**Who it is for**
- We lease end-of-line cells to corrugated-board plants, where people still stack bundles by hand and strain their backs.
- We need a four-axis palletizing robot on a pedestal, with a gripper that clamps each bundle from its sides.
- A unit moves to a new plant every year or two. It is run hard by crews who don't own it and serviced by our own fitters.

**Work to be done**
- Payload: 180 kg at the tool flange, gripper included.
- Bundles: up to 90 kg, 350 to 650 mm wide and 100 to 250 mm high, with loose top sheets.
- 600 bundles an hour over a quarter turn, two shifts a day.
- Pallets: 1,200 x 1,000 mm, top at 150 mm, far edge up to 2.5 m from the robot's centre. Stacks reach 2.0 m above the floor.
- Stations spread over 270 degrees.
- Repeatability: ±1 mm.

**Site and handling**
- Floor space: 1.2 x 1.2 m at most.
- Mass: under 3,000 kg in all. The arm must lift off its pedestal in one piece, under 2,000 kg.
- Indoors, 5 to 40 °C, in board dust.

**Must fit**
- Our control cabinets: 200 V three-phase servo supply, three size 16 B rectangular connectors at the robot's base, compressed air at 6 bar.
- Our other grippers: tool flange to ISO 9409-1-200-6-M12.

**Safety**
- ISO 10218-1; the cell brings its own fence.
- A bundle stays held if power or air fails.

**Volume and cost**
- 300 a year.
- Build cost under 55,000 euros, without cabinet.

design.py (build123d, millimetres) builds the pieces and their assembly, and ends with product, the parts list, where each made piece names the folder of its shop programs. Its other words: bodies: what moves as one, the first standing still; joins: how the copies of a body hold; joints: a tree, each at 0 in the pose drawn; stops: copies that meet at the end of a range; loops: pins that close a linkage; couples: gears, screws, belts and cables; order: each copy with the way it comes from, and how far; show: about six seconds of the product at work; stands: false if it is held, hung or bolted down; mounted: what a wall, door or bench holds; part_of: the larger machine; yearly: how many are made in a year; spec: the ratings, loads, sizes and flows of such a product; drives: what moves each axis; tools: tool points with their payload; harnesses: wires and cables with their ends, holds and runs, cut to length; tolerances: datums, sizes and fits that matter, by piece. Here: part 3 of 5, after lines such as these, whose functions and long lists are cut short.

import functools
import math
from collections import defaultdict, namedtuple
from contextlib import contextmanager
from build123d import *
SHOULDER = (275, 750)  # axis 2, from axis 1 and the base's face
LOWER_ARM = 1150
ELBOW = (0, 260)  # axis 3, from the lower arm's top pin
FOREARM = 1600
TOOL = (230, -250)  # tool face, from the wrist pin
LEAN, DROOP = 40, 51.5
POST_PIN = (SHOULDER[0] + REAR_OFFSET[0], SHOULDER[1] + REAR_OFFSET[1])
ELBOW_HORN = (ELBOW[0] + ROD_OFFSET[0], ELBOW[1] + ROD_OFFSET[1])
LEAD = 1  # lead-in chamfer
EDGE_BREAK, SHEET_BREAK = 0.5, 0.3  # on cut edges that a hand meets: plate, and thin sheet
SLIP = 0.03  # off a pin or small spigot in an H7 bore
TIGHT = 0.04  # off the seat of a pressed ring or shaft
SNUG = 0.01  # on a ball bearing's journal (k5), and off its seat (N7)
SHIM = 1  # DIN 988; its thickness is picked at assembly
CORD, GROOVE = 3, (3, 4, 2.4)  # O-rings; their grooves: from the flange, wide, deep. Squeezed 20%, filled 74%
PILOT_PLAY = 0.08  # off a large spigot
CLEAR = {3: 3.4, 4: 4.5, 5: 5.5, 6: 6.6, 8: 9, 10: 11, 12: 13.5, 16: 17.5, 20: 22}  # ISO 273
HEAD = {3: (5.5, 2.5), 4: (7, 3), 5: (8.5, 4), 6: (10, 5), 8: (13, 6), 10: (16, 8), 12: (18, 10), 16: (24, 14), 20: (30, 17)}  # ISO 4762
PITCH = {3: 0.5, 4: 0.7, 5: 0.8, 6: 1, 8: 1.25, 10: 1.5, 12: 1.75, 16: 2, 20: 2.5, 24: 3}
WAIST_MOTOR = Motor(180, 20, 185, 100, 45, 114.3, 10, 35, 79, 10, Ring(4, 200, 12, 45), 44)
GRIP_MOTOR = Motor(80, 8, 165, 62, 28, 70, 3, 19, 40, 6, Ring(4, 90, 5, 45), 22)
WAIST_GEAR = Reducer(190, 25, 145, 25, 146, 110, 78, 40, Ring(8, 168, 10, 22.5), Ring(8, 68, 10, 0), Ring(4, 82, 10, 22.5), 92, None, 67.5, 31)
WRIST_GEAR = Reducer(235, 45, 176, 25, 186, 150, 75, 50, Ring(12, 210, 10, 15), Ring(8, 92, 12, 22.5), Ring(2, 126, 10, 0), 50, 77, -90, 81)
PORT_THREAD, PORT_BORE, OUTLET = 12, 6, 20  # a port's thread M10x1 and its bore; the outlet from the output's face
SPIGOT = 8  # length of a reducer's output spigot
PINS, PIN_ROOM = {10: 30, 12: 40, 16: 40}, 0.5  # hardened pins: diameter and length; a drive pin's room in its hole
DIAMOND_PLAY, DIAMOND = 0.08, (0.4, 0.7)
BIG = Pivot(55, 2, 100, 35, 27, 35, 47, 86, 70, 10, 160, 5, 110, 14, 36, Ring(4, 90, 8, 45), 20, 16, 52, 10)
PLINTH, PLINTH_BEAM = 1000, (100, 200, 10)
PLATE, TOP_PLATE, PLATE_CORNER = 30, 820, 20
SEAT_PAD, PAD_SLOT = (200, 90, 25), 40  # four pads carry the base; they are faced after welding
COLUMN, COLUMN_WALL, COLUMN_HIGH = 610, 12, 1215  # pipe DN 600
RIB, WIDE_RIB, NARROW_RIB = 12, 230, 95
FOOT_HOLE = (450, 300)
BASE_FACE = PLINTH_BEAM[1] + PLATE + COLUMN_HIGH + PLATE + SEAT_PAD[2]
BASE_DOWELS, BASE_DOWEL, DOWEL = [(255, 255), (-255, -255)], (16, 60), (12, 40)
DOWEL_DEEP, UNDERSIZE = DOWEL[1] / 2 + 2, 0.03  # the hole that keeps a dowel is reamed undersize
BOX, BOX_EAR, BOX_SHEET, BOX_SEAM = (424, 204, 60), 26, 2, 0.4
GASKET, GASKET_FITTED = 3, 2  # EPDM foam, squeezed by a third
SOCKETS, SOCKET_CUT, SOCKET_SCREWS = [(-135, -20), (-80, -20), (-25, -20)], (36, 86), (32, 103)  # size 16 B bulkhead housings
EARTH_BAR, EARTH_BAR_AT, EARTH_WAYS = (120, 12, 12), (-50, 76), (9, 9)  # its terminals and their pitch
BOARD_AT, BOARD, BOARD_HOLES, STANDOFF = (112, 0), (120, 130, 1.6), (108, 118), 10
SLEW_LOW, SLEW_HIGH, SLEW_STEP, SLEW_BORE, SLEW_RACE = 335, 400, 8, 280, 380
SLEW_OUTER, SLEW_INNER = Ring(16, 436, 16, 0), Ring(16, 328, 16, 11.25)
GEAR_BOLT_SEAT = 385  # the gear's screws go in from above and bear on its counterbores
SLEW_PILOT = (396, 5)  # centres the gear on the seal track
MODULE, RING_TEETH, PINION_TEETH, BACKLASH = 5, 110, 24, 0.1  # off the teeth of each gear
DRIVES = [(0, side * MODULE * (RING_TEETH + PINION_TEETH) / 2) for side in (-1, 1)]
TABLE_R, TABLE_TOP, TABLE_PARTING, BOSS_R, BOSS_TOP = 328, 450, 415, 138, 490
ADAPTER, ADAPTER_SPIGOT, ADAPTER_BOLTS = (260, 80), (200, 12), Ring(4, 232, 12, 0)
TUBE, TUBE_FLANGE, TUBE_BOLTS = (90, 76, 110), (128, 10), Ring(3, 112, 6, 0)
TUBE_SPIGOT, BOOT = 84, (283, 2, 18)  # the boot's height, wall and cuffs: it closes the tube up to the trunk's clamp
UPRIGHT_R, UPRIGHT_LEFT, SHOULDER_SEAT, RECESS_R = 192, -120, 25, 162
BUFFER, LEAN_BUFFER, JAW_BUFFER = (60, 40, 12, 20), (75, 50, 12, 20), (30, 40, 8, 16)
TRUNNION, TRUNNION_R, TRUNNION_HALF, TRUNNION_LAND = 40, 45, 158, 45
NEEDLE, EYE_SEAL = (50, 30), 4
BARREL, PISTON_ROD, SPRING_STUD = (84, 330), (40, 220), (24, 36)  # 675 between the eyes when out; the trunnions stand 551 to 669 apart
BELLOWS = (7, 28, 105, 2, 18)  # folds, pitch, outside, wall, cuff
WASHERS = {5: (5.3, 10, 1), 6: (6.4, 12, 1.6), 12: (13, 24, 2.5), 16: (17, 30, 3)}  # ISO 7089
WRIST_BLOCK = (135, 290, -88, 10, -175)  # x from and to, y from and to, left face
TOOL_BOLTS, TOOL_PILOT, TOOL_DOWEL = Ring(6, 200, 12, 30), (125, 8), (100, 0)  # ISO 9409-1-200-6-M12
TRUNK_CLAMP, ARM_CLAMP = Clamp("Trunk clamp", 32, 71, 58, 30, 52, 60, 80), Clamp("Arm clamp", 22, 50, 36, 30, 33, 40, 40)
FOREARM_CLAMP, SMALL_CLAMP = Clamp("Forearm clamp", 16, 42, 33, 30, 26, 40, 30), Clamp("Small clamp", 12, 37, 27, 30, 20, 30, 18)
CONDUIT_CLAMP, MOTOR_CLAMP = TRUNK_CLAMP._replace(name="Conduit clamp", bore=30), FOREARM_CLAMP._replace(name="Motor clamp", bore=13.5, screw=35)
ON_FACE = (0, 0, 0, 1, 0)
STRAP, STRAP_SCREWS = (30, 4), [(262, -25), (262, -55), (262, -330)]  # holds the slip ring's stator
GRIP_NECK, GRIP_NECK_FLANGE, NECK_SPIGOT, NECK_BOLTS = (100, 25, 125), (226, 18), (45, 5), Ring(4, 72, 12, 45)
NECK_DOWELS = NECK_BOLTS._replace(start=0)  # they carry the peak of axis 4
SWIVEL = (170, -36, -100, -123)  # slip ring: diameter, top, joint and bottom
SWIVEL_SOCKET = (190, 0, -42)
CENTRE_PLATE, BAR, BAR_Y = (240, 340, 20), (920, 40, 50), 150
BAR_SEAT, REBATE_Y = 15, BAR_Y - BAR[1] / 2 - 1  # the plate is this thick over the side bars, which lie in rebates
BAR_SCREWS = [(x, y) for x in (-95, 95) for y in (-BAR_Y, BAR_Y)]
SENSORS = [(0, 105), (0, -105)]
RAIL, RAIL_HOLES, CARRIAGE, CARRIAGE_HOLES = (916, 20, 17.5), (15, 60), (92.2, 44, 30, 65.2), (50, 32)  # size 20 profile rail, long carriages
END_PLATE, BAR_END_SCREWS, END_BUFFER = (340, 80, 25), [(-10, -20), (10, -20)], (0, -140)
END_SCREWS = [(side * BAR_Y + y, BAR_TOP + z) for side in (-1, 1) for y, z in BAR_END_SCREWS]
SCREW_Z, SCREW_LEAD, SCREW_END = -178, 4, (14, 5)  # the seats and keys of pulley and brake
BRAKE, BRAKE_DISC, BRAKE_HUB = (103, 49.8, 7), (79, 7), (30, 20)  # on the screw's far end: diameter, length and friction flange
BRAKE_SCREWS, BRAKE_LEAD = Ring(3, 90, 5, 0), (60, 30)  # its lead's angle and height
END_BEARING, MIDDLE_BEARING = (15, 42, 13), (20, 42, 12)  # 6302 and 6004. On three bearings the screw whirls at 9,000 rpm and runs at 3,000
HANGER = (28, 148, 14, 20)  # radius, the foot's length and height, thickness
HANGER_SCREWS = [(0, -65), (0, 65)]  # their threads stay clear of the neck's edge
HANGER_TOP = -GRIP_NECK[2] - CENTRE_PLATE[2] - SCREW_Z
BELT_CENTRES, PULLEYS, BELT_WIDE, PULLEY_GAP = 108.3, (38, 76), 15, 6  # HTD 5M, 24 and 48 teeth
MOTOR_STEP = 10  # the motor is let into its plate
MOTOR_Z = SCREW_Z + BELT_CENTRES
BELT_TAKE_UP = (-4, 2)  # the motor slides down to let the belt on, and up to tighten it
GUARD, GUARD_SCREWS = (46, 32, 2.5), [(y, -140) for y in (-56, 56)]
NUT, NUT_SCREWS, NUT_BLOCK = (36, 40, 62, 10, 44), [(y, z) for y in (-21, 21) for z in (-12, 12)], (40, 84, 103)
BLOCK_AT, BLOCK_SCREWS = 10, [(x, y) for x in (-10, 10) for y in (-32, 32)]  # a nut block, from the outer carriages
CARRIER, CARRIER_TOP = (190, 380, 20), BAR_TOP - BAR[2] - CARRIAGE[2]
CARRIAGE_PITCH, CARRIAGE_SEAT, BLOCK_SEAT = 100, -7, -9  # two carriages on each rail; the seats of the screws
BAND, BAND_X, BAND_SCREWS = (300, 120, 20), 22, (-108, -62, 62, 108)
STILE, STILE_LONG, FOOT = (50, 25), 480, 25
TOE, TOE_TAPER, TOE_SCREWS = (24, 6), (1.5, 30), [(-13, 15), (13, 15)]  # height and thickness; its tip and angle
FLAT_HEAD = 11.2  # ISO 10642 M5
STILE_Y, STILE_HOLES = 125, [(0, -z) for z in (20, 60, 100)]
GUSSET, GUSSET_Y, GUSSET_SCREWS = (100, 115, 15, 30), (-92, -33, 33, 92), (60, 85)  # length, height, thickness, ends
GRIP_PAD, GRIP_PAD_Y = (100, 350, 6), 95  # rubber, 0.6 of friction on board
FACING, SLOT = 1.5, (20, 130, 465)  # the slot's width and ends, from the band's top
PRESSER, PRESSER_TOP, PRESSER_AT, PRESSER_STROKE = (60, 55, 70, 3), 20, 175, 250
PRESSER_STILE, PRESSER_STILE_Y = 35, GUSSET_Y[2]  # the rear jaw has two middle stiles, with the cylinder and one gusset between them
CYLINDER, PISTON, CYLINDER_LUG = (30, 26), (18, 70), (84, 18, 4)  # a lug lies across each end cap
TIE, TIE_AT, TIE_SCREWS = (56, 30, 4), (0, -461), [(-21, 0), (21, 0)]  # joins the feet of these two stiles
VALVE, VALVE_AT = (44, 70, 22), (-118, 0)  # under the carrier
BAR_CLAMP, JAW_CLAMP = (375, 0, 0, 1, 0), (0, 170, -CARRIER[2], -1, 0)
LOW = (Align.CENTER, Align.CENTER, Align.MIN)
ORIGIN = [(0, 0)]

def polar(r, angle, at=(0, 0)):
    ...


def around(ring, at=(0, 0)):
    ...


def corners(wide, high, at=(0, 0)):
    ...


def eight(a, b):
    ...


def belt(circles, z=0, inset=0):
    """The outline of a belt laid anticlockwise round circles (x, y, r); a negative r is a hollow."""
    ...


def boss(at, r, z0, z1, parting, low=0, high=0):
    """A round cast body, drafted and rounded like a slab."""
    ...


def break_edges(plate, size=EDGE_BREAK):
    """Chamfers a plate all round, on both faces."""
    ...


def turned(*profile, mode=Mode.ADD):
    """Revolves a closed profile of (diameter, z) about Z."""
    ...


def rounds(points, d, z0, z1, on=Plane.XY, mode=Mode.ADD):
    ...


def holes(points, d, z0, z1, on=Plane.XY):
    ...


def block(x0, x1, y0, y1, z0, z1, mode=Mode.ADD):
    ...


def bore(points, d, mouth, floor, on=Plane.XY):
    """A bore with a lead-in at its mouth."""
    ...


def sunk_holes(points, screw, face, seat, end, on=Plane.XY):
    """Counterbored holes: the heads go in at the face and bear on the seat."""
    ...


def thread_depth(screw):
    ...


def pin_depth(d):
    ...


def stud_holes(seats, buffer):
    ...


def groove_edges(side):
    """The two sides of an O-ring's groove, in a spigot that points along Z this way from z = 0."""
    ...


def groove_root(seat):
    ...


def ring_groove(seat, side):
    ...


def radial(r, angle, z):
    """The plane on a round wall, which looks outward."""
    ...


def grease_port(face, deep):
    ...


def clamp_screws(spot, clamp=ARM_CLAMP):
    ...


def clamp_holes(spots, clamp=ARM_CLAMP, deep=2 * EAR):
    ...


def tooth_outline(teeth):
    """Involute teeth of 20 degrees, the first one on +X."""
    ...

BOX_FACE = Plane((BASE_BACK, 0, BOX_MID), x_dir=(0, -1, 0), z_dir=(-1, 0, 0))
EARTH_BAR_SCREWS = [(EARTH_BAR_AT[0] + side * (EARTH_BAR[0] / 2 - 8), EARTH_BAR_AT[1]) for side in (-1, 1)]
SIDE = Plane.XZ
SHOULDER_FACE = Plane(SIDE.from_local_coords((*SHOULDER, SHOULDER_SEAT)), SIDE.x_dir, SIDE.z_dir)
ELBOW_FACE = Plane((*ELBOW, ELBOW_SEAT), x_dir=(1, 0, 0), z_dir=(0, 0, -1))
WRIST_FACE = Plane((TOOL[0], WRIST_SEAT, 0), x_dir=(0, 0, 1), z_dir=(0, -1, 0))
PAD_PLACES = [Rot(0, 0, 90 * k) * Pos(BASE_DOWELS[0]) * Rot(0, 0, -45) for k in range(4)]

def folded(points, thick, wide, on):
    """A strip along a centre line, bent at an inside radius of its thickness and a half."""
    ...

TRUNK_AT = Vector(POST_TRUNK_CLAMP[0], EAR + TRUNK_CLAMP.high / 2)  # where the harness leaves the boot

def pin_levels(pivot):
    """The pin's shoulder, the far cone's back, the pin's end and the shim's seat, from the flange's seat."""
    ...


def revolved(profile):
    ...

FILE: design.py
def gripper_neck_profile():
    (d, inside, long), (flange, thick), (spigot, step), pilot = GRIP_NECK, GRIP_NECK_FLANGE, NECK_SPIGOT, TOOL_PILOT[0] - PILOT_PLAY
    spigot -= SLIP
    return [(inside, -long - step), (spigot - 2, -long - step), (spigot, LEAD - long - step), (spigot, -long), (d - 2, -long), (d, LEAD - long),
            (d, -thick - 8), (d + 16, -thick), (flange - 2, -thick), (flange, LEAD - thick), (flange, 0), (pilot, 0), (pilot, 5), (pilot - 2, 6), (inside, 6)]


NECK_DOWEL_DEEP = DOWEL[1] - CENTRE_PLATE[2] + 2


def make_gripper_neck():
    with BuildPart() as neck:
        turned(*gripper_neck_profile())
        holes(around(TOOL_BOLTS), CLEAR[12], 0, -GRIP_NECK_FLANGE[1])
        holes([TOOL_DOWEL], 12, 0, -GRIP_NECK_FLANGE[1])
        holes(around(NECK_BOLTS), 12, -GRIP_NECK[2], thread_depth(12) - GRIP_NECK[2])
        holes(around(NECK_DOWELS), DOWEL[0] - UNDERSIZE, -GRIP_NECK[2], NECK_DOWEL_DEEP - GRIP_NECK[2])
    return neck.part


def rounded_plate(long, wide):
    with BuildSketch() as outline:
        RectangleRounded(long, wide, 6)
    return outline.sketch


INNER_STOPS = [Plane((side * CENTRE_PLATE[0] / 2, 0, -CENTRE_PLATE[2] / 2), z_dir=(side, 0, 0)) for side in (1, -1)]


def make_centre_plate():
    long, wide, thick = CENTRE_PLATE
    with BuildPart() as plate:
        extrude(rounded_plate(long, wide), amount=-thick)
        break_edges(plate)
        for side in (-1, 1):
            block(-long / 2, long / 2, side * REBATE_Y, side * wide / 2, -BAR_SEAT, -thick, Mode.SUBTRACT)
        bore(ORIGIN, NECK_SPIGOT[0], 0, -thick)
        holes(around(NECK_BOLTS), CLEAR[12], 0, -thick)
        holes(around(NECK_DOWELS), DOWEL[0], 0, -thick)
        holes(HANGER_SCREWS, 6, 0, -thick)
        holes(BAR_SCREWS, CLEAR[8], 0, -thick)
        holes(SENSORS, 18, 0, -thick)
        stud_holes(INNER_STOPS, JAW_BUFFER)
    return plate.part


HANGER_FOOT = Plane((0, HANGER_TOP, -HANGER[3] / 2), x_dir=(0, 0, 1), z_dir=(0, 1, 0))


def hanger_outline():
    (r, long, high, _), top = HANGER, HANGER_TOP
    with BuildSketch() as outline:
        Circle(r)
        Rectangle(2 * r, top, align=(Align.CENTER, Align.MIN))
        with Locations((0, top)):
            Rectangle(long, high, align=(Align.CENTER, Align.MAX))
        fillet([v for v in outline.vertices() if abs(v.Y - top + high) < 0.1 and abs(v.X) < r + 1], 10)
    return outline.sketch


def make_screw_hanger():
    with BuildPart() as hanger:
        extrude(hanger_outline(), amount=-HANGER[3])
        bore(ORIGIN, MIDDLE_BEARING[1] + SNUG, 0, -HANGER[3])  # H7: the bearing floats, as the end bearings place the screw
        holes(HANGER_SCREWS, CLEAR[6], 0, -HANGER[2], HANGER_FOOT)
    return hanger.part


RAIL_SCREWS = [((k - (RAIL_HOLES[0] - 1) / 2) * RAIL_HOLES[1], 0) for k in range(RAIL_HOLES[0])]
BAR_ENDS = [Plane((side * BAR[0] / 2, 0, 0), x_dir=(0, side, 0), z_dir=(side, 0, 0)) for side in (1, -1)]


def make_side_bar():
    with BuildPart() as bar:
        Box(*BAR, align=(Align.CENTER, Align.CENTER, Align.MAX))
        holes(RAIL_SCREWS, 5, -BAR[2], 13 - BAR[2])
        holes([(x, 0) for x, y in BAR_SCREWS if y > 0], 8, 0, -18)
        clamp_holes([BAR_CLAMP], SMALL_CLAMP, 14)
        for end in BAR_ENDS:
            holes(BAR_END_SCREWS, 8, 0, -thread_depth(8), end)
    return bar.part


def end_outline(motor):
    r, top = GUARD[0], -GRIP_NECK[2]
    with BuildSketch() as outline:
        with Locations((0, top)):
            RectangleRounded(*END_PLATE[:2], 6, align=(Align.CENTER, Align.MAX))
        with Locations((0, SCREW_Z - r)):
            RectangleRounded(2 * r, 2 * r + BELT_CENTRES * motor, 8, align=(Align.CENTER, Align.MIN))
        fillet([v for v in outline.vertices() if round(v.Y) in (top, top - END_PLATE[1]) and abs(v.X) < r + 1], 10)
    return outline.sketch


def motor_slots():
    """The slot for the motor's pilot, then those for its screws."""
    low, high = BELT_TAKE_UP
    middle = (0, MOTOR_Z + (low + high) / 2)
    slots = [(middle, GRIP_MOTOR.pilot + 0.1), *((at, CLEAR[5]) for at in around(GRIP_MOTOR.bolts, middle))]
    for at, wide in slots:
        with BuildSketch() as slot:
            with Locations(at):
                SlotCenterToCenter(high - low, wide, rotation=90)
        yield slot.sketch


MOTOR_SEAT = [(-GUARD[0] - 4, MOTOR_Z - GUARD[0]), (GUARD[0] + 4, MOTOR_Z + GUARD[0])]
BRAKE_HOLES = [(-x, y) for x, y in around(BRAKE_SCREWS, (0, SCREW_Z))]


def end_plate(motor):
    thick = END_PLATE[2]
    with BuildPart() as plate:
        extrude(end_outline(motor), amount=-thick)
        break_edges(plate)
        bore([(0, SCREW_Z)], END_BEARING[1] - SNUG, 0, -END_BEARING[2])
        holes([(0, SCREW_Z)], END_BEARING[1] - 6, 0, -thick)
        holes(END_SCREWS, CLEAR[8], 0, -thick)
        holes([END_BUFFER], JAW_BUFFER[2], 0, -thick)
        if motor:
            for slot in motor_slots():
                extrude(slot, amount=-thick, mode=Mode.SUBTRACT)
            holes(GUARD_SCREWS, 5, 0, -thick)
            (x0, y0), (x1, y1) = MOTOR_SEAT
            block(x0, x1, y0, y1, 0, -MOTOR_STEP, Mode.SUBTRACT)
        else:
            holes(BRAKE_HOLES, BRAKE_SCREWS.screw, 0, -thick)
    return plate.part


def make_end_plate():
    return end_plate(False)


def make_motor_plate():
    return end_plate(True)


def make_belt_guard():
    r, deep, wall = GUARD
    with BuildPart() as guard:
        with BuildSketch():
            SlotArc(Edge.make_line(*GUARD_SCREWS), 16)
        extrude(amount=4, dir=(0, 0, 1))
        with BuildSketch() as outline:
            with Locations((0, (SCREW_Z + MOTOR_Z) / 2)):
                RectangleRounded(2 * r, BELT_CENTRES + 2 * r, 8)
        extrude(amount=deep)
        fillet(guard.edges().group_by(Axis.Z)[-1], 4)
        with BuildSketch():
            add(outline.sketch)
            offset(amount=-wall)
        extrude(amount=deep - wall, mode=Mode.SUBTRACT)
        holes(GUARD_SCREWS, CLEAR[5], 0, 4)
    return guard.part


CARRIAGE_SCREWS = [at for x in (-CARRIAGE_PITCH, 0) for y in (-BAR_Y, BAR_Y) for at in corners(*CARRIAGE_HOLES, (x, y))]
BLOCK_HOLES = [(BLOCK_AT + x, y) for x, y in BLOCK_SCREWS]
VALVE_SCREWS = [(VALVE_AT[0] + 16, VALVE_AT[1] + y) for y in (-28, 28)]


def gusset_screws(gussets):
    return [(BAND_X - BAND[2] / 2 - x, y) for x in GUSSET_SCREWS for y in sorted(gussets)]


def jaw_screws(gussets=(0, *GUSSET_Y)):
    return [(BAND_X, y) for y in BAND_SCREWS] + gusset_screws(gussets)


def carrier_outline():
    return Pos(-CARRIAGE_PITCH / 2, 0) * rounded_plate(*CARRIER[:2])


def make_jaw_carrier():
    thick = CARRIER[2]
    with BuildPart() as carrier:
        extrude(carrier_outline(), amount=-thick)
        break_edges(carrier)
        sunk_holes(CARRIAGE_SCREWS, 5, -thick, CARRIAGE_SEAT, 0)
        sunk_holes(BLOCK_HOLES, 8, -thick, BLOCK_SEAT, 0)
        holes(jaw_screws(), CLEAR[8], 0, -thick)
        holes(VALVE_SCREWS, 4, -thick, thread_depth(4) - thick)
        clamp_holes([JAW_CLAMP], SMALL_CLAMP, thick)
    return carrier.part


GUSSET_TOP = Plane((0, 0, -GUSSET[2] / 2), x_dir=(1, 0, 0), z_dir=(0, 1, 0))
GUSSET_BACK = Plane((0, 0, -GUSSET[2] / 2), x_dir=(0, 0, 1), z_dir=(-1, 0, 0))


def gusset_outline():
    long, high, _, end = GUSSET
    with BuildSketch() as outline:
        Polygon((0, 0), (0, -high), (end, -high), (long, -end), (long, 0), align=None)
    return outline.sketch


def make_jaw_gusset():
    with BuildPart() as gusset:
        extrude(gusset_outline(), amount=-GUSSET[2])
        holes([(x, 0) for x in GUSSET_SCREWS], 8, 0, -thread_depth(8), GUSSET_TOP)
        holes(STILE_HOLES, 8, 0, -thread_depth(8), GUSSET_BACK)
    return gusset.part


NUT_HIGH = SCREW_Z - CARRIER_TOP
BLOCK_BOTTOM = Plane((0, -NUT_HIGH, -NUT_BLOCK[0] / 2), x_dir=(0, 0, 1), z_dir=(0, -1, 0))


def nut_block_outline():
    with BuildSketch() as outline:
        with Locations((0, -NUT_HIGH)):
            Rectangle(*NUT_BLOCK[1:], align=(Align.CENTER, Align.MIN))
        chamfer(outline.vertices().group_by(Axis.Y)[-1], 22)
    return outline.sketch


def make_nut_block():
    with BuildPart() as part:
        extrude(nut_block_outline(), amount=-NUT_BLOCK[0])
        bore(ORIGIN, NUT[0], 0, -NUT_BLOCK[0])
        holes(NUT_SCREWS, 5, 0, -thread_depth(5))
        holes(BLOCK_SCREWS, 8, 0, -thread_depth(8), BLOCK_BOTTOM)
    return part.part


BAND_EDGE = Plane((0, 0, -BAND[2] / 2), x_dir=(1, 0, 0), z_dir=(0, 1, 0))


def band_screws(columns=(-STILE_Y, 0, STILE_Y, *GUSSET_Y)):
    return [(at, y) for at in sorted(columns) for _, y in STILE_HOLES]


def band_outline():
    with BuildSketch() as outline:
        Rectangle(*BAND[:2], align=(Align.CENTER, Align.MAX))
        fillet(outline.vertices().group_by(Axis.Y)[0], 12)
    return outline.sketch


def make_jaw_band():
    with BuildPart() as band:
        extrude(band_outline(), amount=-BAND[2])
        break_edges(band)
        holes(band_screws(), CLEAR[8], 0, -BAND[2])
        holes([(x, 0) for x in BAND_SCREWS], 8, 0, -thread_depth(8), BAND_EDGE)
    return band.part


BORE_ENDS = (PISTON[1] / 2 - PRESSER_AT, -PISTON[1] / 2 - PRESSER_AT - PRESSER_STROKE)
LUG_LEVELS = [end + side * CYLINDER_LUG[1] / 2 for end, side in zip(BORE_ENDS, (1, -1))]
LUG_SCREWS = [(side * PRESSER_STILE_Y, y) for side in (1, -1) for y in LUG_LEVELS]
TIE_HOLES = [(TIE_AT[0] + x, TIE_AT[1] + y) for x, y in TIE_SCREWS]
FOOT_THREADS = [(x, y - STILE_LONG - FOOT) for x, y in TOE_SCREWS]
PRESSER_THREADS = [(x - PRESSER_STILE_Y, y) for x, y in LUG_SCREWS + TIE_HOLES if x > 0]


def countersinks(points, on):
    with Locations(*[on.location * Pos(at) for at in points]):
        CounterSinkHole(CLEAR[5] / 2, FLAT_HEAD / 2, counter_sink_angle=90)


def stile(wide, long, threads=()):
    with BuildPart() as bar:
        block(-wide / 2, wide / 2, -long, -1, -STILE[1], 0)
        holes(STILE_HOLES, 8, 0, -STILE[1])
        if threads:
            holes(threads, 5, 0, -STILE[1])
    return bar.part


def make_outer_stile():
    return stile(STILE[0], STILE_LONG + FOOT, FOOT_THREADS)


def make_middle_stile():
    return stile(STILE[0], STILE_LONG)


def make_presser_stile():
    return stile(PRESSER_STILE, STILE_LONG, PRESSER_THREADS)


def make_toe():
    (high, thick), (tip, angle) = TOE, TOE_TAPER
    with BuildPart() as toe:
        with BuildSketch(Plane.YZ):
            Polygon((0, 0), (high, 0), (high, thick), ((thick - tip) / math.tan(math.radians(angle)), thick), (0, tip), align=None)
        extrude(amount=STILE[0] / 2, both=True)
        countersinks(TOE_SCREWS, Plane.XY.offset(thick))
    return toe.part


def make_tie_plate():
    with BuildPart() as plate:
        extrude(rounded_plate(*TIE[:2]), amount=TIE[2])
        countersinks(TIE_SCREWS, Plane.XY.offset(TIE[2]))
    return plate.part


def facing(edge=-BAND[0] / 2):
    with BuildSketch() as outline:
        with Locations((edge, -STILE_LONG)):
            RectangleRounded(BAND[0] / 2 - edge, STILE_LONG - BAND[1] - 1, 3, align=(Align.MIN, Align.MIN))
    return outline.sketch


def make_facing():
    with BuildPart() as sheet:
        extrude(facing(), amount=FACING)
        break_edges(sheet, SHEET_BREAK)
    return sheet.part


def make_slotted_facing():
    with BuildPart() as sheet:
        with BuildSketch():
            add(facing())
            with Locations((0, -(SLOT[1] + SLOT[2]) / 2)):
                SlotOverall(SLOT[2] - SLOT[1], SLOT[0], rotation=90, mode=Mode.SUBTRACT)
        extrude(amount=FACING)
        break_edges(sheet, SHEET_BREAK)
        holes(TIE_HOLES, CLEAR[5], 0, FACING)
    return sheet.part


def make_pad_facing():
    """Half of the rear jaw's inside: the cylinder comes out between the two."""
    with BuildPart() as sheet:
        extrude(facing(PRESSER_STILE_Y - PRESSER_STILE / 2), amount=FACING)
        break_edges(sheet, SHEET_BREAK)
        holes(LUG_SCREWS[:2], CLEAR[5], 0, FACING)
    return sheet.part


def make_grip_pad():
    with BuildPart() as pad:
        extrude(rounded_plate(*GRIP_PAD[:2]), amount=GRIP_PAD[2])
    return pad.part


PRESSER_SCREWS = [(0, -8), (0, 10)]


def make_presser_foot():
    wide, high, long, t = PRESSER
    with BuildPart() as foot:
        folded([(PRESSER_TOP, t / 2), (PRESSER_TOP - high, t / 2), (PRESSER_TOP - high, long)], t, wide, Plane.YZ)
        holes(PRESSER_SCREWS, CLEAR[5], 0, t)
    return foot.part


# ---- Bought parts
def thread(points, d, z0, z1, male=False, pitch=None):
    return [{"male": male, "d": d, "pitch": pitch or PITCH[d], "from": [x, y, z0], "to": [x, y, z1]} for x, y in points]


def hexagon(flats, z0, z1, mode=Mode.ADD):
    with BuildSketch(Plane.XY.offset(z0)) as outline:
        RegularPolygon(flats / 2, 6, major_radius=False)
    extrude(outline.sketch, amount=z1 - z0, mode=mode)


def make_screw(d, long):
    with BuildPart() as screw:
        turned((0, -long), (d - 1.2, -long), (d, 0.6 - long), (d, 0), (HEAD[d][0], 0), (HEAD[d][0], 0.9 * d), (0.88 * HEAD[d][0], d), (0, d))
        hexagon(HEAD[d][1], 0.45 * d, d, Mode.SUBTRACT)
    return screw.part


def make_flat_screw():
    with BuildPart() as screw:
        turned((0, -16), (3.8, -16), (5, -15.4), (5, (5 - FLAT_HEAD) / 2), (FLAT_HEAD, 0), (0, 0))
        hexagon(3, -2.3, 0, Mode.SUBTRACT)
    return screw.part


def make_washer(inside, outside, thick):
    return revolved([(inside, 0), (outside, 0), (outside, thick), (inside, thick)])


def make_o_ring(inside):
    with BuildPart() as ring:
        Torus((inside + CORD) / 2, CORD / 2)
    return ring.part


def make_set_screw():
    with BuildPart() as screw:
        turned((0, -20), (5.5, -20), (8, -18.75), (8, 0), (0, 0))
        hexagon(4, -4, 0, Mode.SUBTRACT)
    return screw.part


def make_dowel(d, long):
    return revolved([(0, 0), (d - 1.5, 0), (d, 2), (d, long - 2), (d - 1.5, long), (0, long)])


def make_diamond_pin(d, long, shank):
    """A round shank to press in, and a head that bears on two lands, toward +Y and -Y."""
    head, (along, across) = d - DIAMOND_PLAY, (d * half for half in DIAMOND)
    with BuildPart() as pin:
        turned((0, 0), (d - 1.5, 0), (d, 2), (d, shank), (head, shank), (head, long - 2), (head - 1.5, long), (0, long))
        with BuildSketch(Plane.XY.offset(shank)):
            Circle(d)
            Polygon((along, 0), (0, across), (-along, 0), (0, -across), align=None, mode=Mode.SUBTRACT)
        extrude(amount=long - shank, mode=Mode.SUBTRACT)
    return pin.part


def make_nut(d, flats, high):
    with BuildPart() as nut:
        hexagon(flats, 0, high)
        holes(ORIGIN, d, 0, high)
    return nut.part


def make_anchor():
    """The part of a chemical anchor that stands above the floor, with its washer and nut."""
    with BuildPart() as anchor:
        rounds(ORIGIN, 20, -PLINTH_BEAM[1] - PLATE, 32)
        rounds(ORIGIN, 44, 0, 4)
        hexagon(30, 4, 22)
    return anchor.part


def motor_sockets(motor):
    """Mouths of the power and the encoder socket, which face +X."""
    return (motor.square / 2 + 18, 0, motor.socket / 2 + 12 - motor.length), (motor.cap / 2 + 12, 0, -motor.length - motor.cap_length / 2)


MOTOR_FLANKS = {side: Plane((0, side * (WAIST_MOTOR.square / 2 - 3), -105), x_dir=(1, 0, 0), z_dir=(0, side, 0)) for side in (-1, 1)}  # tapped for a clamp


def rotor_profile(motor, play):
    """Shaft, magnet drum, brake disc and encoder disc."""
    s, long = motor.square, motor.length
    steps = [(0.3 * s, -long - 0.6 * motor.cap_length), (motor.shaft / 2, -long - 0.5 * motor.cap_length), (0.6 * s, -0.86 * long),
             (motor.shaft, -0.82 * long), (0.52 * s, -0.68 * long), (motor.shaft, -0.18 * long)]
    ends = [z for d, z in steps[1:]] + [motor.shaft_length]
    return [(d + 2 * play, z - play, end + play) for (d, z), end in zip(steps, ends)]


def make_motor(motor):
    """AC servo motor with brake and absolute encoder: the flange's face is at z = 0, the shaft points to +Z."""
    s, long, (power, encoder) = motor.square, motor.length, motor_sockets(motor)
    with BuildPart() as case:
        with BuildSketch() as square:
            RectangleRounded(s, s, s / 16)
        extrude(amount=-motor.flange)
        for z0, z1, less in ((motor.flange, 0.25 * long, 2), (0.25 * long, 0.7 * long, 6), (0.7 * long, long, 2)):
            with BuildSketch(Plane.XY.offset(-z0)):
                Rectangle(s - less, s - less)
                with Locations(*corners(s, s)):
                    flute = s - motor.bolts.circle / math.sqrt(2) + HEAD[motor.bolts.screw][0] + 4
                    RectangleRounded(flute, flute, motor.bolts.screw, mode=Mode.SUBTRACT)
            extrude(amount=z0 - z1)
        add(boss((0, 0), motor.cap / 2, -long - motor.cap_length, -long, -long, low=6))
        rounds(ORIGIN, motor.pilot - PILOT_PLAY, 0, motor.pilot_length)
        if motor is not GRIP_MOTOR:
            ring_groove(motor.pilot, 1)
        block(s / 4, power[0] - 8, -motor.socket / 2 - 4, motor.socket / 2 + 4, power[2] - motor.socket / 2 - 4, power[2] + motor.socket / 2 + 4)
        rounds([power[1:]], motor.socket - 4, s / 4, power[0], Plane.YZ)
        rounds([encoder[1:]], 14, 0, encoder[0], Plane.YZ)
        holes(around(motor.bolts), CLEAR[motor.bolts.screw], 0, -motor.flange)
        if motor is WAIST_MOTOR:
            for flank in MOTOR_FLANKS.values():
                holes(clamp_screws(ON_FACE, MOTOR_CLAMP), 6, 0, -thread_depth(6), flank)
        for d, z0, z1 in rotor_profile(motor, 0.4):
            holes(ORIGIN, d, z0, z1)
    return case.part


def key(shaft, wide, z0, z1, play=0, mode=Mode.ADD):
    block(0, shaft / 2 + 0.4 * wide + 10 * play, -wide / 2 - play, wide / 2 + play, z0, z1, mode)


def make_rotor(motor):
    with BuildPart() as rotor:
        for d, z0, z1 in rotor_profile(motor, 0):
            rounds(ORIGIN, d, z0, z1)
        chamfer(rotor.edges().sort_by(Axis.Z)[-1], LEAD)
        key(motor.shaft, motor.key, 0.5 * motor.shaft_length, motor.shaft_length - 3)
    return rotor.part


WRIST_DRAIN = radial(WRIST_GEAR.body / 2, WRIST_GEAR.outlet, WRIST_GEAR.high - OUTLET)  # in the case, as the tool covers the carrier


def make_reducer_case(gear):
    """Two-stage cycloidal reducer: its flange sits on z = 0, the motor lies toward -Z. The pin housing."""
    back, front, pilot, inside = 2 - gear.deep, gear.high - 6, gear.pilot - PILOT_PLAY, gear.output + 0.6
    with BuildPart() as case:
        turned((inside, back), (pilot - 2, back), (pilot, back + 1), (pilot, 0), (gear.flange, 0), (gear.flange, gear.thick - 1), (gear.flange - 2, gear.thick),
               (gear.body, gear.thick), (gear.body, front - 2), (gear.body - 4, front), (inside, front), (inside, front - 14), (inside + 16, front - 22),
               (inside + 16, back + 16), (inside, back + 8))
        ring_groove(gear.pilot, -1)
        sunk_holes(around(gear.case_bolts), gear.case_bolts.screw, gear.thick, gear.thick - gear.case_bolts.screw, 0)
        if gear is WRIST_GEAR:
            grease_port(WRIST_DRAIN, gear.body / 2)
    return case.part


def input_steps(gear, motor, play=0):
    end = motor.shaft_length - gear.wall + 6
    return [(motor.shaft + 16 + 2 * play, end - 0.75 * motor.shaft_length - play, end + play), (0.7 * motor.shaft + 2 * play, end, gear.high - 32 + play)]


def make_reducer_output(gear, motor):
    """The carrier, with its cranks, discs and main bearings."""
    back, front, spigot = 2 - gear.deep, gear.high - 6, gear.spigot - PILOT_PLAY / 2
    with BuildPart() as output:
        turned((0, back), (gear.output, back), (gear.output, back + 8), (gear.output + 16, back + 16), (gear.output + 16, front - 22), (gear.output, front - 14),
               (gear.output, gear.high), (spigot, gear.high), (spigot, gear.high + SPIGOT - 1), (spigot - 2, gear.high + SPIGOT), (0, gear.high + SPIGOT))
        for d, z0, z1 in input_steps(gear, motor, 0.4):
            holes(ORIGIN, d, min(z0, back), z1)
        holes(around(gear.output_bolts), gear.output_bolts.screw, gear.high, gear.high - thread_depth(gear.output_bolts.screw))
        holes(around(gear.pins), gear.pins.screw - UNDERSIZE, gear.high, gear.high - pin_depth(gear.pins.screw))
        if gear is not WRIST_GEAR:  # from behind the seal to the middle of the spigot
            holes(ORIGIN, PORT_BORE - 1, 0, gear.body / 2, radial(0, gear.outlet, gear.high - OUTLET))
            grease_port(Plane.XY.offset(gear.high + SPIGOT), SPIGOT + OUTLET + PORT_BORE)
    return output.part


def make_reducer_input(gear, motor):
    with BuildPart() as sleeve:
        for d, z0, z1 in input_steps(gear, motor):
            rounds(ORIGIN, d, z0, z1)
        holes(ORIGIN, motor.shaft, -gear.wall, motor.shaft_length - gear.wall)
        key(motor.shaft, motor.key, -gear.wall, motor.shaft_length - gear.wall, 0.02, Mode.SUBTRACT)
    return sleeve.part


def slewing_race(play):
    mid = (SLEW_LOW + SLEW_HIGH) / 2
    return [(SLEW_RACE + play, mid - 11), (SLEW_RACE + 22 + play, mid), (SLEW_RACE + play, mid + 11)]


def make_slewing_gear():
    top = SLEW_HIGH - SLEW_STEP
    with BuildPart() as ring:
        with BuildSketch(Plane.XY.offset(SLEW_LOW)):
            add(tooth_outline(RING_TEETH))
        extrude(amount=top - SLEW_LOW)
        turned((0, SLEW_LOW), (SLEW_RACE + 0.6, SLEW_LOW), *slewing_race(0.6), (SLEW_RACE + 0.6, top), (0, top), mode=Mode.SUBTRACT)
        holes(ORIGIN, SLEW_PILOT[0], SLEW_LOW, SLEW_LOW + SLEW_PILOT[1] + 1)
        sunk_holes(around(SLEW_OUTER), 16, top, GEAR_BOLT_SEAT, SLEW_LOW)
    return ring.part


SLEW_BOLT_SEAT = SLEW_LOW + SLEW_STEP + 20

def make_slewing_ring():
    low = SLEW_LOW + SLEW_STEP
    with BuildPart() as ring:
        turned((SLEW_BORE, low), (SLEW_RACE, low), *slewing_race(0), (SLEW_RACE, SLEW_HIGH), (SLEW_BORE, SLEW_HIGH))
        sunk_holes(around(SLEW_INNER), 16, low, SLEW_BOLT_SEAT, SLEW_HIGH)
    return ring.part


def raceway(pivot, z, play=0):
    return (pivot.journal + 0.58 * (pivot.seat - pivot.journal) + 2 * z * math.tan(math.radians(16)) + play, z)


def make_taper_cup(pivot):
    return revolved([raceway(pivot, 0, 0.08), (pivot.seat - 2, 0), (pivot.seat, 1), (pivot.seat, pivot.cup), raceway(pivot, pivot.cup, 0.08)])


def make_taper_cone(pivot):
    """Inner ring with its rollers and cage."""
    low, top = pivot.width - pivot.cone, pivot.width - 3
    return revolved([(pivot.journal, low), (pivot.track + 2, low), (pivot.track + 2, low + 2), raceway(pivot, low + 1), raceway(pivot, top - 2),
                     (pivot.track + 8, top), (pivot.track + 8, pivot.width), (pivot.journal + 2 * pivot.root, pivot.width),
                     (pivot.journal, pivot.width - pivot.root)])


def make_ball_ring(d, outside, wide, inner):
    shoulder = d + 0.32 * (outside - d)
    small, large = (d, shoulder) if inner else (shoulder + 0.5, outside)
    return revolved([(small, 0), (large, 0), (large, wide), (small, wide)])


def spherical_race(bearing):
    """The radii of the rollers' circle and of the sphere that they run in."""
    mean = (bearing.bore + bearing.outside) / 4
    return mean, math.hypot(mean + bearing.roller / 2, 0.44 * bearing.wide)


def make_spherical_outer(bearing):
    with BuildPart() as ring:
        rounds(ORIGIN, bearing.outside, 0, bearing.wide)
        chamfer(ring.edges().filter_by(GeomType.CIRCLE), bearing.corner)
        with Locations((0, 0, bearing.wide / 2)):
            Sphere(spherical_race(bearing)[1] + 0.1, mode=Mode.SUBTRACT)
            Torus(bearing.outside / 2, 0.04 * bearing.wide, mode=Mode.SUBTRACT)  # grease groove
    return ring.part


def make_spherical_inner(bearing):
    """Inner ring with its two rows of rollers and their cage."""
    (mean, race), (d, _, wide, corner, roller, count) = spherical_race(bearing), bearing
    with BuildPart() as ring:
        with Locations((0, 0, 0.27 * wide), (0, 0, 0.73 * wide)):
            with PolarLocations(mean, count):
                Cylinder(roller / 2, 0.36 * wide)
        with Locations((0, 0, wide / 2)):
            Cylinder(mean + 0.15 * roller, 0.14 * wide)
            Sphere(race, mode=Mode.INTERSECT)
        rounds(ORIGIN, 2 * mean - 0.8 * roller, 0, wide)
        holes(ORIGIN, d, 0, wide)
        chamfer(ring.edges().filter_by(GeomType.CIRCLE).filter_by(lambda edge: math.isclose(edge.radius, d / 2)), corner)
    return ring.part


def make_circlip(clip):
    """Sprung into its groove; it thins toward its lugs."""
    inner, across = clip.groove / 2, (clip.gap + clip.lug_wide) / 2
    down, hanging = math.sqrt((inner + clip.lug - clip.hole) ** 2 - across**2), (Align.CENTER, Align.MAX)
    with BuildPart() as ring:
        with BuildSketch() as flat:
            with Locations((0, 0.2 * clip.back)):
                Circle(inner + 0.8 * clip.back)
            with Locations((-across, -0.6 * inner), (across, -0.6 * inner)):
                Rectangle(clip.lug_wide, inner + clip.lug, align=hanging)
            Circle(inner + clip.lug, mode=Mode.INTERSECT)
            Circle(inner, mode=Mode.SUBTRACT)
            Rectangle(clip.gap, inner + 2 * clip.lug, align=hanging, mode=Mode.SUBTRACT)
            fillet(flat.vertices(), 0.15 * clip.back)
        extrude(amount=clip.thick)
        holes([(-across, -down), (across, -down)], clip.hole, 0, clip.thick)
    return ring.part


def make_needle_bearing():
    return revolved([(TRUNNION + 0.04, 0), (NEEDLE[0] - 1, 0), (NEEDLE[0], 0.5), (NEEDLE[0], NEEDLE[1]), (TRUNNION + 0.04, NEEDLE[1])])


def make_seal(d, outside, wide):
    """Rotary shaft seal: the air side lies on z = 0; its rubber jacket is 0.3 over the bore."""
    return revolved([(d + 3, 0), (outside + 0.3, 0), (outside + 0.3, wide), (outside - 5, wide), (outside - 5, 0.3 * wide), (d + 6, 0.3 * wide),
                     (d + 5, 0.9 * wide), (d + 3, 0.9 * wide), (d - 0.2, 0.7 * wide), (d - 0.2, 0.55 * wide), (d + 3, 0.3 * wide)])


def make_eye_seal():
    d, outside = TRUNNION, NEEDLE[0]
    return revolved([(d + 2, 0), (outside + 0.3, 0), (outside + 0.3, EYE_SEAL), (outside - 3, EYE_SEAL), (outside - 3, 1.5), (d + 4, 1.5),
                     (d + 2, EYE_SEAL - 0.5), (d - 0.2, EYE_SEAL - 1)])


def make_spring_barrel():
    (d, long), (rod, _), (stud, deep) = BARREL, PISTON_ROD, SPRING_STUD
    with BuildPart() as barrel:
        turned((0, -deep), (stud, -deep), (stud, 0), (d - 4, 0), (d, 2), (d, long - 3), (d - 6, long), (rod + 0.1, long), (rod + 0.1, long - 40),
               (d - 18, long - 40), (d - 18, 25), (0, 25))
        rounds([(0, 14)], 16, -d / 2 - 10, 0, Plane.YZ)  # charging valve
    return barrel.part


def make_spring_rod():
    (d, _), (rod, long), (stud, deep) = BARREL, PISTON_ROD, SPRING_STUD
    return revolved([(0, -deep), (stud, -deep), (stud, 0), (d, 0), (d, BELLOWS[4]), (rod, BELLOWS[4]), (rod, long - 25), (d - 18.1, long - 25),
                     (d - 18.1, long), (0, long)])


def make_hose_clip(inside):
    with BuildPart() as clip:
        turned((inside, 3), (inside + 1.6, 3), (inside + 1.6, 15), (inside, 15))
        block(inside / 2 + 0.2, inside / 2 + 8, -9, 9, 3, 15)
    return clip.part


def make_buffer(d, high, stud, long):
    return revolved([(0, -long), (stud, -long), (stud, 0), (d, 0), (d, high - 3), (d - 6, high), (0, high)])


def make_grease_nipple():
    with BuildPart() as nipple:
        turned((2, -5.5), (10, -5.5), (10, 0), (7, 4), (4.5, 7), (6.5, 9), (4, 11), (2, 11))
        hexagon(11, 0, 4)
    return nipple.part


def make_screw_plug(d, long, head, high):
    with BuildPart() as plug:
        turned((0, -long), (d, -long), (d, 0), (head, 0), (head, high), (0, high))
        hexagon(d / 2, -long / 4, high, Mode.SUBTRACT)
    return plug.part


def make_taper_plug():
    with BuildPart() as plug:
        turned((0, -8), (9, -8), (10, -7.5), (10, 0), (0, 0))
        hexagon(5, -4, 0, Mode.SUBTRACT)
    return plug.part


def make_blind_plug(d, head, long):
    return revolved([(0, 0), (d - 8, 0), (d - 8, -long), (d - 3, -long), (d, 3 - long), (d, 0), (head, 0), (head, 2), (head - 8, 5), (0, 5)])


def make_earth_bar():
    (long, wide, thick), (ways, pitch), (x, y) = EARTH_BAR, EARTH_WAYS, EARTH_BAR_AT
    with BuildPart() as bar:
        with Locations(EARTH_BAR_AT):
            Box(long, wide, thick, align=LOW)
        rounds([(x + (k - ways // 2) * pitch, y) for k in range(ways)], 7, thick, thick + 4)
        holes(EARTH_BAR_SCREWS, CLEAR[6], 0, thick)
    return bar.part


def make_clamp(clamp):
    with BuildPart() as body:
        Box(clamp.wide, clamp.long, clamp.high, align=LOW)
        fillet(body.edges().filter_by(Axis.Z), 4)
        holes([(0, clamp.high / 2)], clamp.bore, -clamp.wide, clamp.wide, Plane.YZ)
        sunk_holes([(0, -clamp.screws / 2), (0, clamp.screws / 2)], 6, clamp.high, clamp.high - 8, 0)
    return body.part


def make_heavy_socket():
    """Bulkhead housing with its insert and locking pegs; the panel's face is at z = 0."""
    with BuildPart() as socket:
        for wide, high, z0, z1, mode in ((45, 115, 0, 6, Mode.ADD), (43, 93, 6, 28, Mode.ADD), (34, 78, -18, 0, Mode.ADD), (35, 83, 14, 28, Mode.SUBTRACT)):
            with BuildSketch(Plane.XY.offset(z0)):
                RectangleRounded(wide, high, 4)
            extrude(amount=z1 - z0, mode=mode)
        rounds([(x, y) for x in (-10, 0, 10) for y in range(-30, 31, 12)], 3.5, 14, 24)
        rounds([(y, 18) for y in (-28, 28)], 7, -26, -20, Plane.YZ)
        rounds([(y, 18) for y in (-28, 28)], 7, 20, 26, Plane.YZ)
        holes(corners(*SOCKET_SCREWS), 4, 0, 6)
    return socket.part


def make_air_union():
    with BuildPart() as union:
        turned((6, -18), (14, -18), (14, 16), (6, 16))
        hexagon(19, 0, 6)
        holes(ORIGIN, 6, 0, 6)
    return union.part


def make_standoff():
    return revolved([(3, 0), (4.2, 0), (4.2, STANDOFF), (3, STANDOFF)])


STRAP_LUG = (STRAP_SCREWS[2][0] - TOOL[0], -WRIST_BLOCK[4], STRAP_SCREWS[2][1] - TOOL[1])


def make_swivel_stator():
    (d, top, joint, _), (x, y, z) = SWIVEL, STRAP_LUG
    with BuildPart() as stator:
        rounds(ORIGIN, d, joint + 0.5, top)
        block(0, SWIVEL_SOCKET[0] + 22, -22, 22, joint + 2, SWIVEL_SOCKET[2] - 22)  # terminal box
        rounds([SWIVEL_SOCKET[:2]], 40, joint + 2, SWIVEL_SOCKET[2])
        block(x - 12, x + 12, 0, y, z - 10, z + 10)  # torque arm
        holes([(x, z)], 6, -y, thread_depth(6) - y, Plane.XZ)
        holes(ORIGIN, GRIP_NECK[0] + 24.4, joint, top)
    return stator.part


SWIVEL_OUT = (SWIVEL[2] + SWIVEL[3]) / 2  # height of the rotor's leads and set screw


def make_swivel_rotor():
    d, top, joint, low = SWIVEL
    with BuildPart() as rotor:
        turned((GRIP_NECK[0] + 0.1, low), (d - 30, low), (d - 30, joint), (GRIP_NECK[0] + 24, joint), (GRIP_NECK[0] + 24, top), (GRIP_NECK[0] + 0.1, top))
        holes([(0, SWIVEL_OUT)], 8, 0, d, Plane.XZ)
    return rotor.part


def rail_bar(long, play, mode=Mode.ADD):
    w, n, h = RAIL[1] / 2 + play, RAIL[1] / 2 - 2.7 + play, RAIL[2]
    half = [(w, -play), (w, 0.45 * h), (n, 0.58 * h), (n, 0.68 * h), (w, 0.8 * h), (w, h + play)]
    with BuildSketch(Plane.YZ) as section:
        Polygon(*half, *[(-y, z) for y, z in half[::-1]], align=None)
    extrude(section.sketch, amount=long / 2, both=True, mode=mode)


def make_rail():
    with BuildPart() as rail:
        rail_bar(RAIL[0], 0)
        holes(RAIL_SCREWS, 6, 0, RAIL[2])
        holes(RAIL_SCREWS, 9.5, 9, RAIL[2])
    return rail.part


def make_carriage():
    long, wide, high, steel = CARRIAGE
    with BuildPart() as carriage:
        block(-steel / 2, steel / 2, -wide / 2, wide / 2, 4.6, high)
        block(-long / 2, long / 2, 1 - wide / 2, wide / 2 - 1, 4.6, high - 1.5)
        rounds([((long + steel) / 4, high - 7)], 6, 0, wide / 2 + 10, Plane.XZ)  # grease nipple, to the outside of the frame
        rail_bar(long, 0.05, Mode.SUBTRACT)
        holes(corners(*CARRIAGE_HOLES), 5, high, high - 6)
    return carriage.part


PULLEY_SEAT = BAR[0] / 2 + END_PLATE[2] + PULLEY_GAP
PULLEY_WIDE = BELT_WIDE + 5
BRAKE_SEAT = -BAR[0] / 2 - END_PLATE[2] - BRAKE[2]
KEY_SEATS = [Plane((4, 0, z), x_dir=(0, 0, 1), z_dir=(1, 0, 0)).location for z in (PULLEY_SEAT + PULLEY_WIDE / 2, BRAKE_SEAT - BRAKE_HUB[1] / 2)]


def make_ball_screw():
    half, journal, crest, seat, tip = BAR[0] / 2, END_BEARING[0] + SNUG, 19.6, SCREW_END[0], PULLEY_SEAT + PULLEY_WIDE + 1
    middle, land, tail = MIDDLE_BEARING[0] + SNUG, MIDDLE_BEARING[2] / 2 + 1, BRAKE_SEAT - BRAKE_HUB[1] - 1
    with BuildPart() as screw:
        turned((0, tail), (seat - 1, tail), (seat, tail + 1), (seat, BRAKE_SEAT), (journal, BRAKE_SEAT), (journal, SHIM - half), (crest, SHIM - half),
               (crest, -land - 1), (middle, -land), (middle, land), (crest, land + 1), (crest, half), (journal, half), (journal, PULLEY_SEAT),
               (seat, PULLEY_SEAT), (seat, tip - 1), (seat - 1, tip), (0, tip))
        add([at * make_key() for at in KEY_SEATS], mode=Mode.SUBTRACT)
    return screw.part


def make_brake_body():
    (d, long, flange), room, hub = BRAKE, BRAKE_DISC[0] + 2, BRAKE_HUB[0] + 1
    low, high = flange - 0.1, flange + BRAKE_DISC[1] + 0.1
    with BuildPart() as body:
        turned((hub, 0), (d, 0), (d, long - 1), (d - 2, long), (hub, long), (hub, high), (room, high), (room, low), (hub, low))
        holes(around(BRAKE_SCREWS), CLEAR[BRAKE_SCREWS.screw], 0, long)
    return body.part


def make_brake_disc():
    (shaft, keyway), low = SCREW_END, BRAKE[2]
    with BuildPart() as disc:
        for d, long in (BRAKE_DISC, BRAKE_HUB):
            rounds(ORIGIN, d, low, low + long)
        holes(ORIGIN, shaft - TIGHT / 2, 0, BRAKE[1])
        key(shaft, keyway, 0, BRAKE[1], 0.02, Mode.SUBTRACT)
    return disc.part


def make_key():
    with BuildPart() as part:
        with BuildSketch():
            SlotOverall(16, 5)
        extrude(amount=5)
    return part.part


def make_ball_nut():
    body, long, flange, thick, flats = NUT
    with BuildPart() as nut:
        rounds(ORIGIN, flange, 0, thick)
        block(-flange, flange, -flats / 2, flats / 2, 0, thick, Mode.INTERSECT)
        rounds(ORIGIN, body - SLIP, thick - long + 1, 0)
        holes(ORIGIN, 20, -long, thick)
        holes(NUT_SCREWS, CLEAR[5], 0, thick)
    return nut.part


def make_pulley(d, shaft, keyway):
    seat, wide = shaft - TIGHT / 2, PULLEY_WIDE
    with BuildPart() as pulley:
        turned((seat, 0), (d + 5, 0), (d + 5, 1.5), (d, 1.5), (d, wide - 1.5), (d + 5, wide - 1.5), (d + 5, wide), (seat, wide))
        key(shaft, keyway, 0, wide, 0.02, Mode.SUBTRACT)
    return pulley.part


def make_timing_belt():
    wheels = [(0, z, d / 2) for z, d in zip((MOTOR_Z, SCREW_Z), PULLEYS)]
    with BuildPart() as loop:
        with BuildSketch():
            add(Face(belt(wheels, inset=-1.7)))
            add(Face(belt(wheels, inset=-0.02)), mode=Mode.SUBTRACT)
        extrude(amount=BELT_WIDE)
    return loop.part


def make_rodless_cylinder():
    """Its lugs bear on z = 0, and its slider runs above."""
    (wide, thick), (top, bottom) = CYLINDER, BORE_ENDS
    with BuildPart() as barrel:
        block(-wide / 2, wide / 2, top + CYLINDER_LUG[1], bottom - CYLINDER_LUG[1], -thick, 0)
        with Locations(*[(0, y) for y in LUG_LEVELS]):
            Box(*CYLINDER_LUG, align=LOW)
        holes([(0, -thick / 2)], PISTON[0], -top, -bottom, Plane.XZ)
        block(-3.1, 3.1, top - 5, bottom + 5, -thick / 2, 0, Mode.SUBTRACT)
        countersinks(LUG_SCREWS, Plane.XY.offset(CYLINDER_LUG[2]))
    return barrel.part


SLIDER_FACE = 12


def make_slider():
    (d, long), axis = PISTON, -CYLINDER[1] / 2
    with BuildPart() as slider:
        rounds([(0, axis)], d - 0.1, -long / 2, long / 2, Plane.XZ)
        block(-3, 3, -20, 20, axis, SLIDER_FACE)
        block(-8, 8, -22, 22, 0.3, SLIDER_FACE)
        holes(PRESSER_SCREWS, 5, SLIDER_FACE, SLIDER_FACE - 11)
    return slider.part


def make_valve():
    wide, high, thick = VALVE
    with BuildPart() as valve:
        with Locations(VALVE_AT):
            Box(wide, high, thick, align=LOW)
        fillet(valve.edges().filter_by(Axis.Z), 3)
        holes(VALVE_SCREWS, CLEAR[4], 0, thick)
    return valve.part


def make_sensor():
    with BuildPart() as sensor:
        turned((0, -34), (14, -34), (14, -36), (18, -36), (18, 0), (0, 0))
        hexagon(22, 0, 20)
    return sensor.part


# ---- Assembly: each step places its copies, gives them to a body and adds itself to the order.
# Cap screws are class 12.9. All threads have thread locker, which also seals those that reach into grease
PLACES, BODIES, JOINS, STEPS = defaultdict(list), defaultdict(list), [], [[]]
FLIP, UP, DOWN = Rot(180, 0, 0), (0, 0, 1), (0, 0, -1)
RIGHT, LEFT, BACK = (0, -1, 0), (0, 1, 0), (-1, 0, 0)


def point(frame, *at):
    return [round(v, 3) for v in (frame * Pos(*at or (0, 0, 0))).position]


def way(frame, along=UP):
    return [round(v, 5) for v in (frame * Pos(*along)).position - frame.position]


def faced(frame, points, z, side=1):
    return [frame * Pos(x, y, z) * (FLIP if side < 0 else Pos()) for x, y in points]


def place(name, frame, body):
    PLACES[name].append(frame)
    BODIES[body].append(f"{name}-{len(PLACES[name])}")
    return BODIES[body][-1]


def step(copies, come=None, travel=60, **how):
    STEPS[-1].append({"put": copies, **({"from": list(come), "travel": travel} if come and "path" not in how else {}), **how})
    return list(copies)


def fit(name, frame, body, come=None, travel=60, join=None, to=(), **how):
    copy = step([place(name, frame, body)], come, travel, **how)[0]
    JOINS.extend([copy, other, join] for other in to)
    return copy


def fit_all(name, frames, body, travel=60, **how):
    return step([place(name, frame, body) for frame in frames], way(frames[0]), travel, **how)


def screws(d, long, frame, points, z, side, body, deep=0, **how):
    return fit_all(f"Screw M{d}x{long}", faced(frame, points, z, side), body, long + deep + 10, **how)


@contextmanager
def group(name, come=None, travel=100, **how):
    STEPS.append([])
    yield
    steps = STEPS.pop()
    STEPS[-1].append({"group": name, "steps": steps})
    step([f"@{name}"], come, travel, **how)


AT_BASE = Pos(0, 0, BASE_FACE)
AT_POST = AT_BASE * SIDE.location
AT_LOWER_ARM = AT_POST * Pos(*SHOULDER) * Rot(0, 0, 90 - LEAN)
AT_REAR_LINK = AT_POST * Pos(*POST_PIN) * Rot(0, 0, 90 - LEAN)
AT_ELBOW = AT_POST * Pos(*polar(LOWER_ARM, 90 - LEAN, SHOULDER))
AT_FOREARM = AT_ELBOW * Pos(*ELBOW) * Rot(0, 0, -DROOP)
AT_ROD = AT_ELBOW * Pos(*ELBOW_HORN) * Rot(0, 0, -DROOP)
AT_WRIST = AT_ELBOW * Pos(*polar(FOREARM, -DROOP, ELBOW))
AT_TOOL = Pos((AT_WRIST * Pos(*TOOL)).position)
AT_BOX = AT_BASE * BOX_FACE.location * Pos(0, 0, GASKET_FITTED)
AT_BOARD = AT_BOX * Pos(*BOARD_AT, BOX[2] - STANDOFF) * FLIP
WAIST_SEATS = dict(zip(("right", "left"), faced(AT_BASE, DRIVES, BOSS_TOP - ADAPTER_SPIGOT[1], -1)))
SEATS = {"shoulder": AT_BASE * SHOULDER_FACE.location, "elbow": AT_ELBOW * ELBOW_FACE.location, "wrist": AT_WRIST * WRIST_FACE.location}
MOTORS, CLAMPS = {}, {}


def fit_o_ring(seat, flange, body):
    fit(f"O-ring {int(groove_root(seat))}x{CORD}", flange * Pos(0, 0, sum(groove_edges(1)) / 2), body, way(flange), 90)


def fit_plug(port, body, plug="Drain plug", ring="Plug ring", thick=1):
    fit(ring, port, body, way(port), 120)
    fit(plug, port * Pos(0, 0, thick), body, way(port), 120)


def fit_access_plug(port):
    fit_plug(port, "turntable", "Access plug", "Access ring", 1.5)


def fit_dowels(frame, points, joint, body, pressed_in, come=UP):
    pins = step([place("Dowel", at, body) for at in faced(frame, points, joint - DOWEL[1] / 2)], come, DOWEL[1])
    JOINS.extend([dowel, pressed_in, "press"] for dowel in pins)


def fit_diamond_pin(name, frame, at, centre, z, body, pressed_in):
    """Its lands lie across the line to the spigot or round pin at the centre."""
    fit(name, frame * Plane((*at, z), x_dir=Vector(at) - centre).location, body, way(frame), 40, "press", [pressed_in])


def fit_dowel_pair(frame, points, joint, body, pressed_in):
    fit_diamond_pin("Diamond pin 12", frame, *points, joint - PINS[12] / 2, body, pressed_in)
    fit_dowels(frame, points[1:], joint, body, pressed_in)


def fit_drive_pins(d, frame, points, joint, body, pressed_in, centre=(0, 0)):
    fit_diamond_pin(f"Diamond pin {d}", frame, points[0], centre, joint - PINS[d] / 2, body, pressed_in)
    pins = fit_all(f"Drive pin {d}", faced(frame, points[1:], joint - PINS[d] / 2), body, PINS[d])
    JOINS.extend([dowel, pressed_in, "press"] for dowel in pins)


def fit_reducer(name, gear, seat, fixed, output, rotor, long, turn=0, socket=0):
    with group(rotor.replace("rotor", "reducer"), way(seat), 150):
        _, carrier, _ = step([place(f"{name} reducer case", seat, fixed), place(f"{name} reducer output", seat * Rot(0, 0, turn), output),
                              place(f"{name} reducer input", seat * Rot(0, 0, socket), rotor)])
        fit_o_ring(gear.pilot, seat * FLIP, fixed)
        fit_drive_pins(gear.pins.screw, seat * Rot(0, 0, turn), around(gear.pins), gear.high, output, carrier)
        if gear is WRIST_GEAR:
            fit_all("Taper plug", [seat * WRIST_DRAIN.location], fixed, 20)
        elif gear is not WAIST_GEAR:  # for a grease change, a pipe takes the plug's place through the hole in the link's cover
            fit_plug(seat * Pos(0, 0, gear.high + SPIGOT), output)
    bolts = gear.case_bolts
    screws(bolts.screw, long, seat, around(bolts), gear.thick - bolts.screw, 1, fixed, gear.high)


def fit_motor(name, motor, face, fixed, rotor, long):
    with group(rotor.replace("rotor", "motor"), way(face, DOWN), 200):
        case, _ = step([place(f"{name} motor", face, fixed), place(f"{name} rotor", face, rotor)])
        if motor is not GRIP_MOTOR:
            fit_o_ring(motor.pilot, face, fixed)
    screws(motor.bolts.screw, long, face, around(motor.bolts), -motor.flange, -1, fixed, motor.length)
    MOTORS[rotor] = case, face, motor


def fit_drive_motor(name, motor, gear, axis, fixed, long, socket):
    seat = SEATS[axis]
    fit_all("Grease nipple", faced(seat, [(0, gear.inlet)], -gear.wall, -1), fixed, 120)
    fit_motor(name, motor, seat * Pos(0, 0, -gear.wall) * Rot(0, 0, socket), fixed, f"{axis} rotor", long)


def fit_bearings(name, pivot, frame, near, housing, eye_body, pin_body, reach=60):
    """Presses both bearings and seals into an eye."""
    for face in (*faced(frame, ORIGIN, near), *faced(frame, ORIGIN, near - pivot.eye, -1)):
        seat = face * Pos(0, 0, -pivot.depth)
        cup, _ = step([place(f"{name} bearing cup", seat, eye_body), place(f"{name} bearing cone", seat, pin_body)], way(face), reach)
        JOINS.append([cup, housing, "press"])
        fit(f"{name} seal", face * Pos(0, 0, -LEAD) * FLIP, eye_body, way(face), reach, "press", [housing])


def fit_pin(name, pivot, frame, near, body):
    seat, (_, back, _, shim) = frame * Pos(0, 0, near + pivot.reach), pin_levels(pivot)
    fit(f"{name} pin", seat, body, RIGHT, pivot.eye + 100)
    screws(pivot.bolts.screw, pivot.screw, seat, around(pivot.bolts), pivot.rim - pivot.bolts.screw, 1, body, 10)
    cap = seat * Pos(0, 0, back) * FLIP
    if pivot is BIG:
        fit("Link sleeve", cap, body, LEFT, 100)
        cap *= Pos(0, 0, pivot.tail)
    fit(f"{name} shim", seat * Pos(0, 0, shim) * FLIP, body, LEFT, 100)
    fit(f"{name} pin cap", cap, body, LEFT, 100)
    screws(pivot.bolt, round(2.5 * pivot.bolt), cap, ORIGIN, pivot.cap - pivot.bolt, 1, body, 50)


def fit_ball_bearing(name, seat, fixed, turning, travel=30):
    return step([place(f"{name} bearing outer", seat, fixed), place(f"{name} bearing inner", seat, turning)], way(seat), travel)


def fit_clamps(label, frame, spots, body, clamp=ARM_CLAMP, shorter=0, **how):
    for k, (x, y, face, side, heading) in enumerate(spots, 1):
        foot = faced(frame * Pos(x, y) * Rot(0, 0, heading), ORIGIN, face, side)[0]
        copy = fit(clamp.name, foot, body, way(foot), 40, **how)
        screws(6, clamp.screw - shorter, foot, [(0, -clamp.screws / 2), (0, clamp.screws / 2)], clamp.high - 8, 1, body, **how)
        CLAMPS[f"{label}{k}"] = {"by": copy, "at": point(foot, 0, 0, clamp.high / 2), "along": way(foot, (1, 0, 0)), "after": copy}


def fit_pedestal():
    wide, high, _ = PLINTH_BEAM
    beams = []
    for k in range(4):
        frame = Rot(0, 0, 90 * k) * Pos(0, (wide - PLINTH) / 2, high / 2)
        beams.append(fit("Plinth beam", frame, "base", UP if k else None, 220, "weld", beams[-1:] + beams[:k == 3]))
    foot = fit("Foot plate", Pos(0, 0, high), "base", UP, 60, "weld", beams)
    stands = [fit("Column", Pos(0, 0, high + PLATE), "base", UP, 60, "weld", [foot])]
    for k in range(8):
        frame = Rot(0, 0, 45 * k) * Plane((COLUMN / 2, -RIB / 2, high + PLATE), x_dir=UP, z_dir=LEFT).location
        stands.append(fit("Wide rib" if k % 2 else "Narrow rib", frame, "base", UP, COLUMN_HIGH + 20, "weld", [foot, stands[0]]))
    top = fit("Top plate", AT_BASE * Pos(0, 0, -SEAT_PAD[2] - PLATE), "base", UP, 60, "weld", stands)
    pads = [fit("Seat pad", AT_BASE * at * Pos(0, 0, -SEAT_PAD[2]), "base", UP, 60, "weld", [top]) for at in PAD_PLACES]
    fit_all("Anchor", faced(Pos(), eight(*FOOT_HOLE), high + PLATE), "base", 260)
    fit("Base dowel", AT_BASE * Pos(*BASE_DOWELS[0], -SEAT_PAD[2]), "base", UP, 60, "press", pads[:1])
    fit_diamond_pin("Base diamond pin", AT_BASE, *BASE_DOWELS[::-1], -SEAT_PAD[2], "base", pads[2])


def fit_cable_tube():
    """The harness is drawn down through boot and tube before its contacts go into their housings; then the upper clip is closed."""
    (high, _, cuff), table, flange = BOOT, "turntable", TABLE_TOP + TUBE_FLANGE[1]
    foot, bolts, behind = AT_BASE * Plane((0, 0, flange), x_dir=TRUNK_AT).location, around(TUBE_BOLTS), [[0, 0, 80], [-500, 0, 80]]
    tube = fit("Cable tube", AT_BASE * Pos(0, 0, TABLE_TOP), table, UP, 130)  # on liquid gasket
    fit_all("Tube spacer", faced(AT_BASE, bolts, TABLE_TOP), table, path=behind)
    fit_all("Tube washer", faced(AT_BASE, bolts, flange), table, path=behind)
    screws(6, 25, AT_BASE, bolts, flange + WASHERS[6][2], 1, table, path=behind)
    with group("cable boot", UP, SHOULDER[1] + UPRIGHT_R - TABLE_TOP):
        boot = fit("Cable boot", foot, table)
        fit("Hose clip", foot * Rot(0, 0, 180), table, DOWN, 30, "clamp", [boot])
        fit("Boot clip", foot * Pos(TRUNK_AT.length, 0, high - cuff), table, UP, 30, "clamp", [boot])
    JOINS.append([boot, tube, "press"])
